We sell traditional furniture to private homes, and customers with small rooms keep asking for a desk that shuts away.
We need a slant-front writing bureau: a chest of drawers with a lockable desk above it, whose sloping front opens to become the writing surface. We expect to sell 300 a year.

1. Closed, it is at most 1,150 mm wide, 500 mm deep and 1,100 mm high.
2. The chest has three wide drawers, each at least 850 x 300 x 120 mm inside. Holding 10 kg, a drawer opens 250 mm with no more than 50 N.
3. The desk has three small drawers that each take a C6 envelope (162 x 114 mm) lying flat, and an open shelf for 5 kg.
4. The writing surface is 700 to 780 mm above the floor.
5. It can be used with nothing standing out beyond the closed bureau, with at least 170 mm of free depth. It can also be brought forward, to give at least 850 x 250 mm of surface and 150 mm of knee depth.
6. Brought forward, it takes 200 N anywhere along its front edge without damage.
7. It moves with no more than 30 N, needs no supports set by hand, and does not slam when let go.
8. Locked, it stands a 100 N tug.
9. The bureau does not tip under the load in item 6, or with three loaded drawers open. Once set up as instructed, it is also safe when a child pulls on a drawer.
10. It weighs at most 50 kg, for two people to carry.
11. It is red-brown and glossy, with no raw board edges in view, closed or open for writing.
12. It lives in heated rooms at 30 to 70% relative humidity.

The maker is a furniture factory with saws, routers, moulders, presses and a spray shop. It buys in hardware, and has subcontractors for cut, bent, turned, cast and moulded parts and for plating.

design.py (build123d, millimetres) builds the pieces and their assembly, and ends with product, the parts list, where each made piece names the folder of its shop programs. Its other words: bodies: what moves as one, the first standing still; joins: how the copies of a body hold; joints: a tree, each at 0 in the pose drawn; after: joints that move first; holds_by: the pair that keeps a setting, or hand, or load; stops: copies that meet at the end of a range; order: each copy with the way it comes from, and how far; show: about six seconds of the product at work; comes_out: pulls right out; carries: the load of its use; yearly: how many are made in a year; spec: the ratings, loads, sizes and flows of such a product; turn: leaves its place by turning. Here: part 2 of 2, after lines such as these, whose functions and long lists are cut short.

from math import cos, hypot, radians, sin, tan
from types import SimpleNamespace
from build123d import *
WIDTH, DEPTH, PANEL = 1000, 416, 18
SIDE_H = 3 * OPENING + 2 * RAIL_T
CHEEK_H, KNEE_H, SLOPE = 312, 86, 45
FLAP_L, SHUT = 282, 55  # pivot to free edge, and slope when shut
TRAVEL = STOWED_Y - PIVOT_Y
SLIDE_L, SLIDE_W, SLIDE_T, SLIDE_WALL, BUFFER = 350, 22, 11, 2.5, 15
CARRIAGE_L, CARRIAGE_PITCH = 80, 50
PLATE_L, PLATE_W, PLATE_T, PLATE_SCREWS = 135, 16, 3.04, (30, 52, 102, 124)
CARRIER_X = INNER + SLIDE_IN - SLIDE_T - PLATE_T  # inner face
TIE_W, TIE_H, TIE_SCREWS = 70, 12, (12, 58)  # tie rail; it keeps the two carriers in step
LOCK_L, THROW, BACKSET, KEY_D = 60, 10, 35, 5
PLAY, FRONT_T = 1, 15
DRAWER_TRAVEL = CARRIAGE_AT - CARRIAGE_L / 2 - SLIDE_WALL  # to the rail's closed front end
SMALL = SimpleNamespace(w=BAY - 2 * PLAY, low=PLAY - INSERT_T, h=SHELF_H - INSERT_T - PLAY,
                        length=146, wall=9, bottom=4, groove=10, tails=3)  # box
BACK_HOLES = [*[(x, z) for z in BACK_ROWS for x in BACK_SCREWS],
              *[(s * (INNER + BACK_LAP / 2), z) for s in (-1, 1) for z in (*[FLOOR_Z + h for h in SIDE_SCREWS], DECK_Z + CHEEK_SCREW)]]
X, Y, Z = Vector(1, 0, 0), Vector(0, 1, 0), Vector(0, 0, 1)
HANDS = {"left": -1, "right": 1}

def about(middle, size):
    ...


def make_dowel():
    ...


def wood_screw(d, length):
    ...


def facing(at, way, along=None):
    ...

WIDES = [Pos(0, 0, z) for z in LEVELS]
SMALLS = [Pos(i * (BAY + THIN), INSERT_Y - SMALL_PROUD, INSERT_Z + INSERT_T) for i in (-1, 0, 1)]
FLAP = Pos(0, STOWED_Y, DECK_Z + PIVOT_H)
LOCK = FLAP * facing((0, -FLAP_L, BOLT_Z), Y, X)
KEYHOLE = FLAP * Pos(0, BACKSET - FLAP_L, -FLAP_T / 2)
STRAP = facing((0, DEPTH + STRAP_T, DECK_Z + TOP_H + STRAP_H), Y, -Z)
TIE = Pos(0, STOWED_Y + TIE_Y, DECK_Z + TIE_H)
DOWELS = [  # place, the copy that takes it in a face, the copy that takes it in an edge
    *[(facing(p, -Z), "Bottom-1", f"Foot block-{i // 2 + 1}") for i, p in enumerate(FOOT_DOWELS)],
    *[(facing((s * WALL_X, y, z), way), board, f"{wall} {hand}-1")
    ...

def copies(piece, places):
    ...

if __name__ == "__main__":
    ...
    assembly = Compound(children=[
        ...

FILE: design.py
        *copies(wood_screw(4, 30), [TIE * facing((s * (CARRIER_X + PLATE_T), y, 0), s * X) for s in (-1, 1) for y in TIE_SCREWS]),  # Tie screw
        STRAP * wood_screw(4, 30),  # Strap screw-1
        *copies(wood_screw(3, 20), [facing((x, DEPTH, z), Y) for x, z in BACK_HOLES]),  # Back screw
        *copies(make_dowel(), [place for place, _, _ in DOWELS]),  # Dowel
    ])

# ---- The product

def each(name, first, last):
    return [f"{name}-{i}" for i in range(first, last + 1)]


def made(material, finish, *names):
    return {name: {"folder": name.lower().replace(" ", "_"), "material": material, "finish": finish} for name in names}


def glued(base, *others):
    return [[other, base, "glue"] for other in others]


def put(names, way=None, travel=40):
    step = {"put": [names] if isinstance(names, str) else names}
    return step if way is None else {**step, "from": list(way), "travel": travel}


def group(name, *steps):
    return {"group": name, "steps": list(steps)}


def dowels(face, edge):
    return [f"Dowel-{i}" for i, (_, f, e) in enumerate(DOWELS, 1) if f.startswith(face) and e.startswith(edge)]


def box_joins(kind, i):
    front, left, right, back, bottom = (f"{kind} {n}-{i}" for n in ("front", "side left", "side right", "back", "bottom"))
    return glued(front, left, right, bottom) + glued(back, left, right, bottom) + glued(bottom, left, right)


def box_steps(kind, i):
    return [put(f"{kind} front-{i}"), put(f"{kind} bottom-{i}", Y), put(f"{kind} back-{i}", Y),
            put(f"{kind} side left-{i}", -X), put(f"{kind} side right-{i}", X)]


def pair(name, i):
    return each(name, 2 * i - 1, 2 * i)


def trim(i):
    return [*pair("End strip", i), f"Drawer edging-{i}", *pair("Long border", i), *pair("Short border", i), f"Long plaque-{i}", *pair("Short plaque", i)]


def wide_drawer(i):
    return [*box_steps("Wide", i), put(f"End strip-{2 * i - 1}", -X), put(f"End strip-{2 * i}", X), put(f"Drawer edging-{i}", Z), put(pair("Long border", i), -Y), put(pair("Short border", i), -Y),
            put([f"Long plaque-{i}", *pair("Short plaque", i)], -Y), put(pair("Knob", i), -Y), put(pair("Wide knob screw", i), Y)]


def small_drawer(i):
    return [*box_steps("Small", i), put(f"Knob-{6 + i}", -Y), put(f"Small knob screw-{i}", Y)]


def cheek(hand, i):
    way = -HANDS[hand] * X
    return group(f"{hand} cheek", put(f"Cheek {hand}-1"), put(f"Slope lipping-{i}", Z - Y), put(f"Front lipping-{i}", -Y),
                 put(f"Crest lipping-{i}", Z), put([f"Slide rail-{i}", f"Slide carriage-{i}"], way),
                 put(each("Slide screw", 4 * i - 3, 4 * i), way), put(f"Side guide-{i}", way), put(pair("Guide screw", i), way),
                 put(dowels(f"Cheek {hand}", ""), way))


def members(steps):
    return [name for step in steps for name in step["put"]]


THREE = (1, 2, 3)
SIDES = ((1, "left", -X), (2, "right", X))
FLAP_STEPS = [put("Flap-1"), *[put(f"Side lipping-{i}", out) for i, _, out in SIDES], put("Flap lipping-1", -Y), put("Flap heel-1", Y),
              put(["Escutcheon-1", *each("Flush pull", 1, 2)], -Z)]
LOCK_NAME = "mortice lock with round bolt and low wing key, barrel 11 x 60, 10 mm throw"
SLIDE_NAME = "ball-bearing carriage slide 22 x 11 x 350 with end buffer, carriage 80, static rating 2.5 kN and 30 N m, end stops 500 N"
HINGE_NAME = "asymmetric torque hinge insert 3 N m opening, 1.5 N m closing, left and right hand, with knurled barrel 12 x 20 and knurled shaft 8"
STAIN = "mahogany"  # red-brown stain; this plywood is bought with mahogany face veneer

product = {
    "name": "Slant-front writing bureau",
    "yearly": 300,
    "pieces": {
        **made("plywood", STAIN, "Bottom", "Deck", "Side left", "Side right", "Back", "Cheek left", "Cheek right", "Top", "Flap",
               "Insert end left", "Insert end right", "Insert floor", "Shelf", "Divider", "Wide front", "Tie rail"),
        **made("plywood", "beech", *[f"{kind} {n}" for kind in ("Wide", "Small") for n in ("side left", "side right", "back", "bottom")]),
        **made("mahogany", STAIN, "Edge strip", "Rail nosing", "Base front", "Base left", "Base right", "Waist front", "Waist left",
               "Waist right", "Foot wing left", "Foot wing right", "Front lipping", "Slope lipping", "Crest lipping", "Top lipping",
               "Bearing rail", "Flap lipping", "Flap heel", "Long border", "Short border", "Long plaque", "Short plaque", "Small front",
               "Side lipping", "Insert edging", "Shelf edging", "Divider edging", "Drawer edging", "End strip", "Valance"),
        **made("beech", STAIN, "Drawer rail", "Foot block"),
        **made("beech", "beech", "Runner", "Drawer stop"),
        **made("mild steel S235", "zinc steel", "Carrier left", "Carrier right", "Hinge plate"),
        **made("brass C260", "nickel", "Side guide", "Strike"),
        **made("brass C360", "pewter", "Knob"),  # darkened nickel plate
        "Lock": {"bought": LOCK_NAME, "material": "brass", "finish": "nickel", "grams": 30},
        "Lock bolt": {"bought": LOCK_NAME, "material": "steel", "finish": "nickel", "grams": 6},
        "Key": {"bought": LOCK_NAME, "material": "brass", "finish": "nickel", "grams": 6},
        "Escutcheon": {"bought": "sunk keyhole escutcheon 36 x 9", "material": "brass", "finish": "pewter", "grams": 16},
        "Flush pull": {"bought": "flush pull 102 x 32 x 16", "material": "brass", "finish": "pewter", "grams": 60},
        "Slide rail": {"bought": SLIDE_NAME, "material": "hardened steel", "finish": "zinc steel", "grams": 260},
        "Slide carriage": {"bought": SLIDE_NAME, "material": "hardened steel", "finish": "zinc steel", "grams": 80,
                           "threads": [{"male": False, "d": 4, "pitch": 0.7, "from": [x, 0, SLIDE_T], "to": [x, 0, SLIDE_WALL + 0.3]}
                                       for x in about(0, CARRIAGE_PITCH)]},
        "Torque hinge": {"bought": HINGE_NAME, "material": "hardened steel", "finish": "zinc steel", "grams": 11},
        "Hinge shaft": {"bought": HINGE_NAME, "material": "hardened steel", "finish": "zinc steel", "grams": 9},
        "Magnetic catch": {"bought": "magnetic catch 30 N, barrel 14 x 17", "material": "steel", "finish": "zinc steel", "grams": 12},
        "Catch plate": {"bought": "counterplate 14 x 2 for the magnetic catch", "material": "steel", "finish": "zinc steel", "grams": 2},
        "Glide": {"bought": "self-adhesive PTFE glide 20 x 30 x 1.5, etched back", "material": "PTFE", "finish": "#6b3a2a plastic", "grams": 2},
        "Wall strap": {"bought": "anti-tip strap 160 x 20, 1 kN", "material": "PA6", "finish": "black plastic", "grams": 10},
        "Dowel": {"bought": "fluted beech dowel 8 x 30", "material": "beech", "finish": "beech", "grams": 1},
        "Wide knob screw": {"bought": "ISO7045 M4x30"},
        "Small knob screw": {"bought": "ISO7045 M4x25"},
        "Carrier screw": {"bought": "ISO7380 M4x8"},
        "Drawer screw": {"bought": "ISO7380 M4x20"},
        **{f"{name} screw": {"bought": f"WOOD {size}"} for name, size in (
            ("Guide", "3x16"), ("Strike", "3x16"), ("Catch", "3x16"), ("Back", "3x20"),
            ("Slide", "4x12"), ("Tie", "4x30"), ("Strap", "4x30"), ("Hinge", "4x40"))},
    },
    "bodies": {
        "case": ["Bottom-1"],
        "carriers": ["Carrier left-1", "Carrier right-1", "Tie rail-1", "Catch plate-1", "Catch screw-1", *each("Tie screw", 1, 4),
                     *each("Slide carriage", 1, 2), *each("Carrier screw", 1, 4), *each("Torque hinge", 1, 2)],
        "flap": [*members(FLAP_STEPS), *each("Hinge plate", 1, 2), *each("Hinge screw", 1, 8), *each("Hinge shaft", 1, 2), "Lock-1"],
        "key": ["Key-1"],
        "bolt": ["Lock bolt-1"],
        **{f"wide drawer {i}": [*members(wide_drawer(i)), *pair("Slide carriage", i + 1), *each("Drawer screw", 4 * i - 3, 4 * i)]
           for i in THREE},
        **{f"small drawer {i}": members(small_drawer(i)) for i in THREE},
    },

    "joins": [
        *[join for i, (_, face, edge) in enumerate(DOWELS, 1) for join in glued(f"Dowel-{i}", face, edge)],
        *glued("Bottom-1", "Base front-1", "Base left-1", "Base right-1", *each("Foot block", 1, 4), *pair("Drawer stop", 1)),
        *glued("Deck-1", "Waist front-1", "Waist left-1", "Waist right-1", "Bearing rail-1"),
        *[join for i in (1, 2, 3, 4) for join in glued(f"Foot block-{i}", f"Foot wing left-{i}", f"Foot wing right-{i}")],
        *[[f"Foot wing left-{i}", f"Foot wing right-{i}", "glue"] for i in (1, 2, 3, 4)],  # mitres without splines
        *glued("Base front-1", "Foot wing left-1", "Foot wing right-2"),
        *glued("Base left-1", "Foot wing right-1", "Foot wing left-4"),
        *glued("Base right-1", "Foot wing left-2", "Foot wing right-3"),
        *[join for i, hand, _ in SIDES for join in (
            *glued(f"Side {hand}-1", "Bottom-1", "Deck-1", f"Edge strip-{i}", *each("Drawer rail", 1, 2), *pair("Runner", i)),
            *glued(f"Cheek {hand}-1", "Deck-1", "Top-1", "Bearing rail-1", f"Insert end {hand}-1",
                   f"Front lipping-{i}", f"Slope lipping-{i}", f"Crest lipping-{i}"),
            *glued(f"Insert end {hand}-1", "Insert floor-1", "Shelf-1", "Valance-1", f"Insert edging-{i}"),
            *glued(f"Divider-{i}", "Insert floor-1", "Shelf-1", f"Divider edging-{i}"),
            [f"Torque hinge-{i}", f"Carrier {hand}-1", "press"], [f"Hinge shaft-{i}", f"Hinge plate-{i}", "press"],
            *glued(f"Drawer rail-{i}", f"Rail nosing-{i}", *pair("Drawer stop", i + 1)))],
        *glued("Shelf-1", "Shelf edging-1"),
        *glued("Bearing rail-1", "Magnetic catch-1", *each("Glide", 1, 2)),
        *glued("Top-1", "Top lipping-1", "Valance-1"),
        *glued("Flap-1", *members(FLAP_STEPS[1:]), "Lock-1"),
        *[join for i in THREE for join in box_joins("Wide", i) + box_joins("Small", i) + glued(f"Wide front-{i}", *trim(i))],
    ],
    "joints": [
        {"name": "draw", "type": "slide", "on": "case", "moves": "carriers", "at": FLAP.position, "axis": -Y, "range": [0, TRAVEL],
         "holds_by": ["Catch plate-1", "Magnetic catch-1"]},  # drawn right out
        {"name": "shut", "type": "hinge", "on": "carriers", "moves": "flap", "at": FLAP.position, "axis": -X,
         "range": [0, 180 - SHUT], "after": {"draw": TRAVEL},
         "holds_by": ["Torque hinge-1", "Hinge shaft-1"]},  # down to 25 degrees above level; further down they only brake it
        {"name": "key", "type": "hinge", "on": "flap", "moves": "key", "at": KEYHOLE.position, "axis": Z, "range": [0, 180]},
        {"name": "lock", "type": "slide", "on": "flap", "moves": "bolt", "at": LOCK.position, "axis": -Y, "range": [0, THROW],
         "holds_by": ["Lock-1", "Lock bolt-1"]},  # half a turn of the key throws it, inside the lock
        *[{"name": f"wide {i}", "type": "slide", "on": "case", "moves": f"wide drawer {i}", "at": WIDES[i - 1].position,
           "axis": -Y, "range": [0, DRAWER_TRAVEL]} for i in THREE],
        *[{"name": f"small {i}", "type": "slide", "on": "case", "moves": f"small drawer {i}", "at": SMALLS[i - 1].position,
           "axis": -Y, "range": [0, FRONT_T + SMALL.length], "comes_out": True} for i in THREE],
    ],
    "stops": [
        {"joint": "draw", "at": 0, "between": ["Slide carriage-1", "Slide rail-1"]},
        {"joint": "draw", "at": TRAVEL, "between": ["Catch plate-1", "Magnetic catch-1"]},
        {"joint": "shut", "at": 0, "between": ["Side lipping-1", "Glide-1"]},
        {"joint": "shut", "at": 180 - SHUT, "between": ["Flap lipping-1", "Top lipping-1"]},
        *[{"joint": f"wide {i}", "at": 0, "between": [f"Wide front-{i}", f"Drawer stop-{2 * i}"]} for i in THREE],
        *[{"joint": f"wide {i}", "at": DRAWER_TRAVEL, "between": [f"Slide carriage-{2 * i + 1}", f"Slide rail-{2 * i + 1}"]} for i in THREE],
        *[{"joint": f"small {i}", "at": 0, "between": [f"Small front-{i}", "Insert floor-1"]} for i in THREE],
    ],

    "order": [
        *[group(f"foot {i}", put(f"Foot block-{i}"), put(f"Foot wing left-{i}", Z, 130), put(f"Foot wing right-{i}", Z, 130),
                put(dowels("Bottom", f"Foot block-{i}"), Z)) for i in (1, 2, 3, 4)],
        group("base", put("Bottom-1"), put("Base front-1", -Y), put("Base left-1", -X), put("Base right-1", X),
              *[put(f"@foot {i}", -Z) for i in (1, 2, 3, 4)]),
        *[group(f"{hand} side", put(f"Side {hand}-1"), put(pair("Runner", i), -out), put(f"Edge strip-{i}", -Y),
                *[put(names, -out) for n in THREE for names in (
                    [f"Slide rail-{2 * n + i}", f"Slide carriage-{2 * n + i}"], each("Slide screw", 8 * n + 4 * i - 3, 8 * n + 4 * i))])
          for i, hand, out in SIDES],
        group("sides", put("@left side"), put(each("Drawer rail", 1, 2), X), put("@right side", X), put(each("Rail nosing", 1, 2), -Y)),
        *[cheek(hand, i) for i, hand, _ in SIDES],
        group("top", put("Top-1"), put("Top lipping-1", -Y), put("Strike-1", -Z), put(each("Strike screw", 1, 2), -Z)),
        group("rail", put("Bearing rail-1"), put("Magnetic catch-1", Y), put(each("Glide", 1, 2), Z)),
        group("insert", put("Insert floor-1"), put(each("Divider", 1, 2), Z), put("Shelf-1", Z), put("Insert end left-1", -X),
              put("Insert end right-1", X), put("Valance-1", Z, 100), put(each("Insert edging", 1, 2), -Y), put("Shelf edging-1", -Y),
              put(each("Divider edging", 1, 2), -Y)),
        group("desk", put("@left cheek"), put(["@top", "@rail"], X), put("@insert", X), put("@right cheek", X)),
        *[group(f"{hand} hinge", put(f"Carrier {hand}-1"), put([f"Torque hinge-{i}", f"Hinge shaft-{i}"], out), put(f"Hinge plate-{i}", out))
          for i, hand, out in SIDES],
        group("tie", put("Tie rail-1"), put("Catch plate-1", -Y), put("Catch screw-1", -Y)),
        group("flap", *FLAP_STEPS, put(["Lock-1", "Lock bolt-1"], -Y, 60),
              {**put("Key-1", -Z), "turn": {"at": KEYHOLE.position, "axis": Z, "angle": -90}},
              *[put(names, out, 50) for i, hand, out in SIDES for names in (f"@{hand} hinge", each("Hinge screw", 4 * i - 3, 4 * i))],
              put("@tie", -Z), *[put(pair("Tie screw", i), out) for i, _, out in SIDES]),
        *[group(f"wide {i}", *wide_drawer(i)) for i in THREE],
        *[group(f"small {i}", *small_drawer(i)) for i in THREE],
        put("@base"), put(dowels("Bottom", "Side"), Z), put("@sides", Z), put(each("Drawer stop", 1, 6), Z),
        *[step for n in THREE for step in (  # screwed from above, before the next drawer and the deck
            put(f"@wide {n}", -Y, DEPTH + 20),
            *[{"put": pair("Drawer screw", 2 * n + i - 2), "path": [list(-30 * out), [0, 0, SIDE_H]]} for i, _, out in SIDES])],
        put(dowels("Deck", "Side"), Z), put("Deck-1", Z), put("Waist front-1", -Y), put("Waist left-1", -X), put("Waist right-1", X),
        put(dowels("Deck", "Cheek"), Z), put("@desk", Z),
        {"put": ["@flap"], "path": [[0, 1 - TRAVEL, 0], [0, 0, CHEEK_H + 20]]},
        *[{"put": pair("Carrier screw", i), "path": [list(-20 * out), [0, 120, 0]]} for i, _, out in SIDES],
        put("Back-1", Y), put(each("Back screw", 1, len(BACK_HOLES)), Y), put("Wall strap-1", Y), put("Strap screw-1", Y),
        *[put(f"@small {i}", -Y, 200) for i in THREE],
    ],
    "show": [
        {"move": {"small 2": 100, "wide 3": 220}, "seconds": 1}, {"move": {"small 2": 0, "wide 3": 0}, "seconds": 0.8},
        {"move": {"draw": TRAVEL}, "seconds": 1}, {"move": {"shut": 180 - SHUT}, "seconds": 1.3},
        {"move": {"key": 180, "lock": THROW}, "seconds": 0.4}, {"move": {"key": 0, "lock": 0}, "seconds": 0.4},
        {"move": {"shut": 0}, "seconds": 1.1}, {"move": {"draw": 0}, "seconds": 0.8},
    ],
    "carries": [{"on": ["Flap-1"], "newtons": 200}, {"on": ["Wide bottom-3"], "newtons": 100}, {"on": ["Shelf-1"], "newtons": 50}],
    "spec": {"size": [1032, 448, 988], "grams": 58000,
             "loads": [{"joint": "shut", "newtons": 200}]},  # on the edge of the drawn flap
}
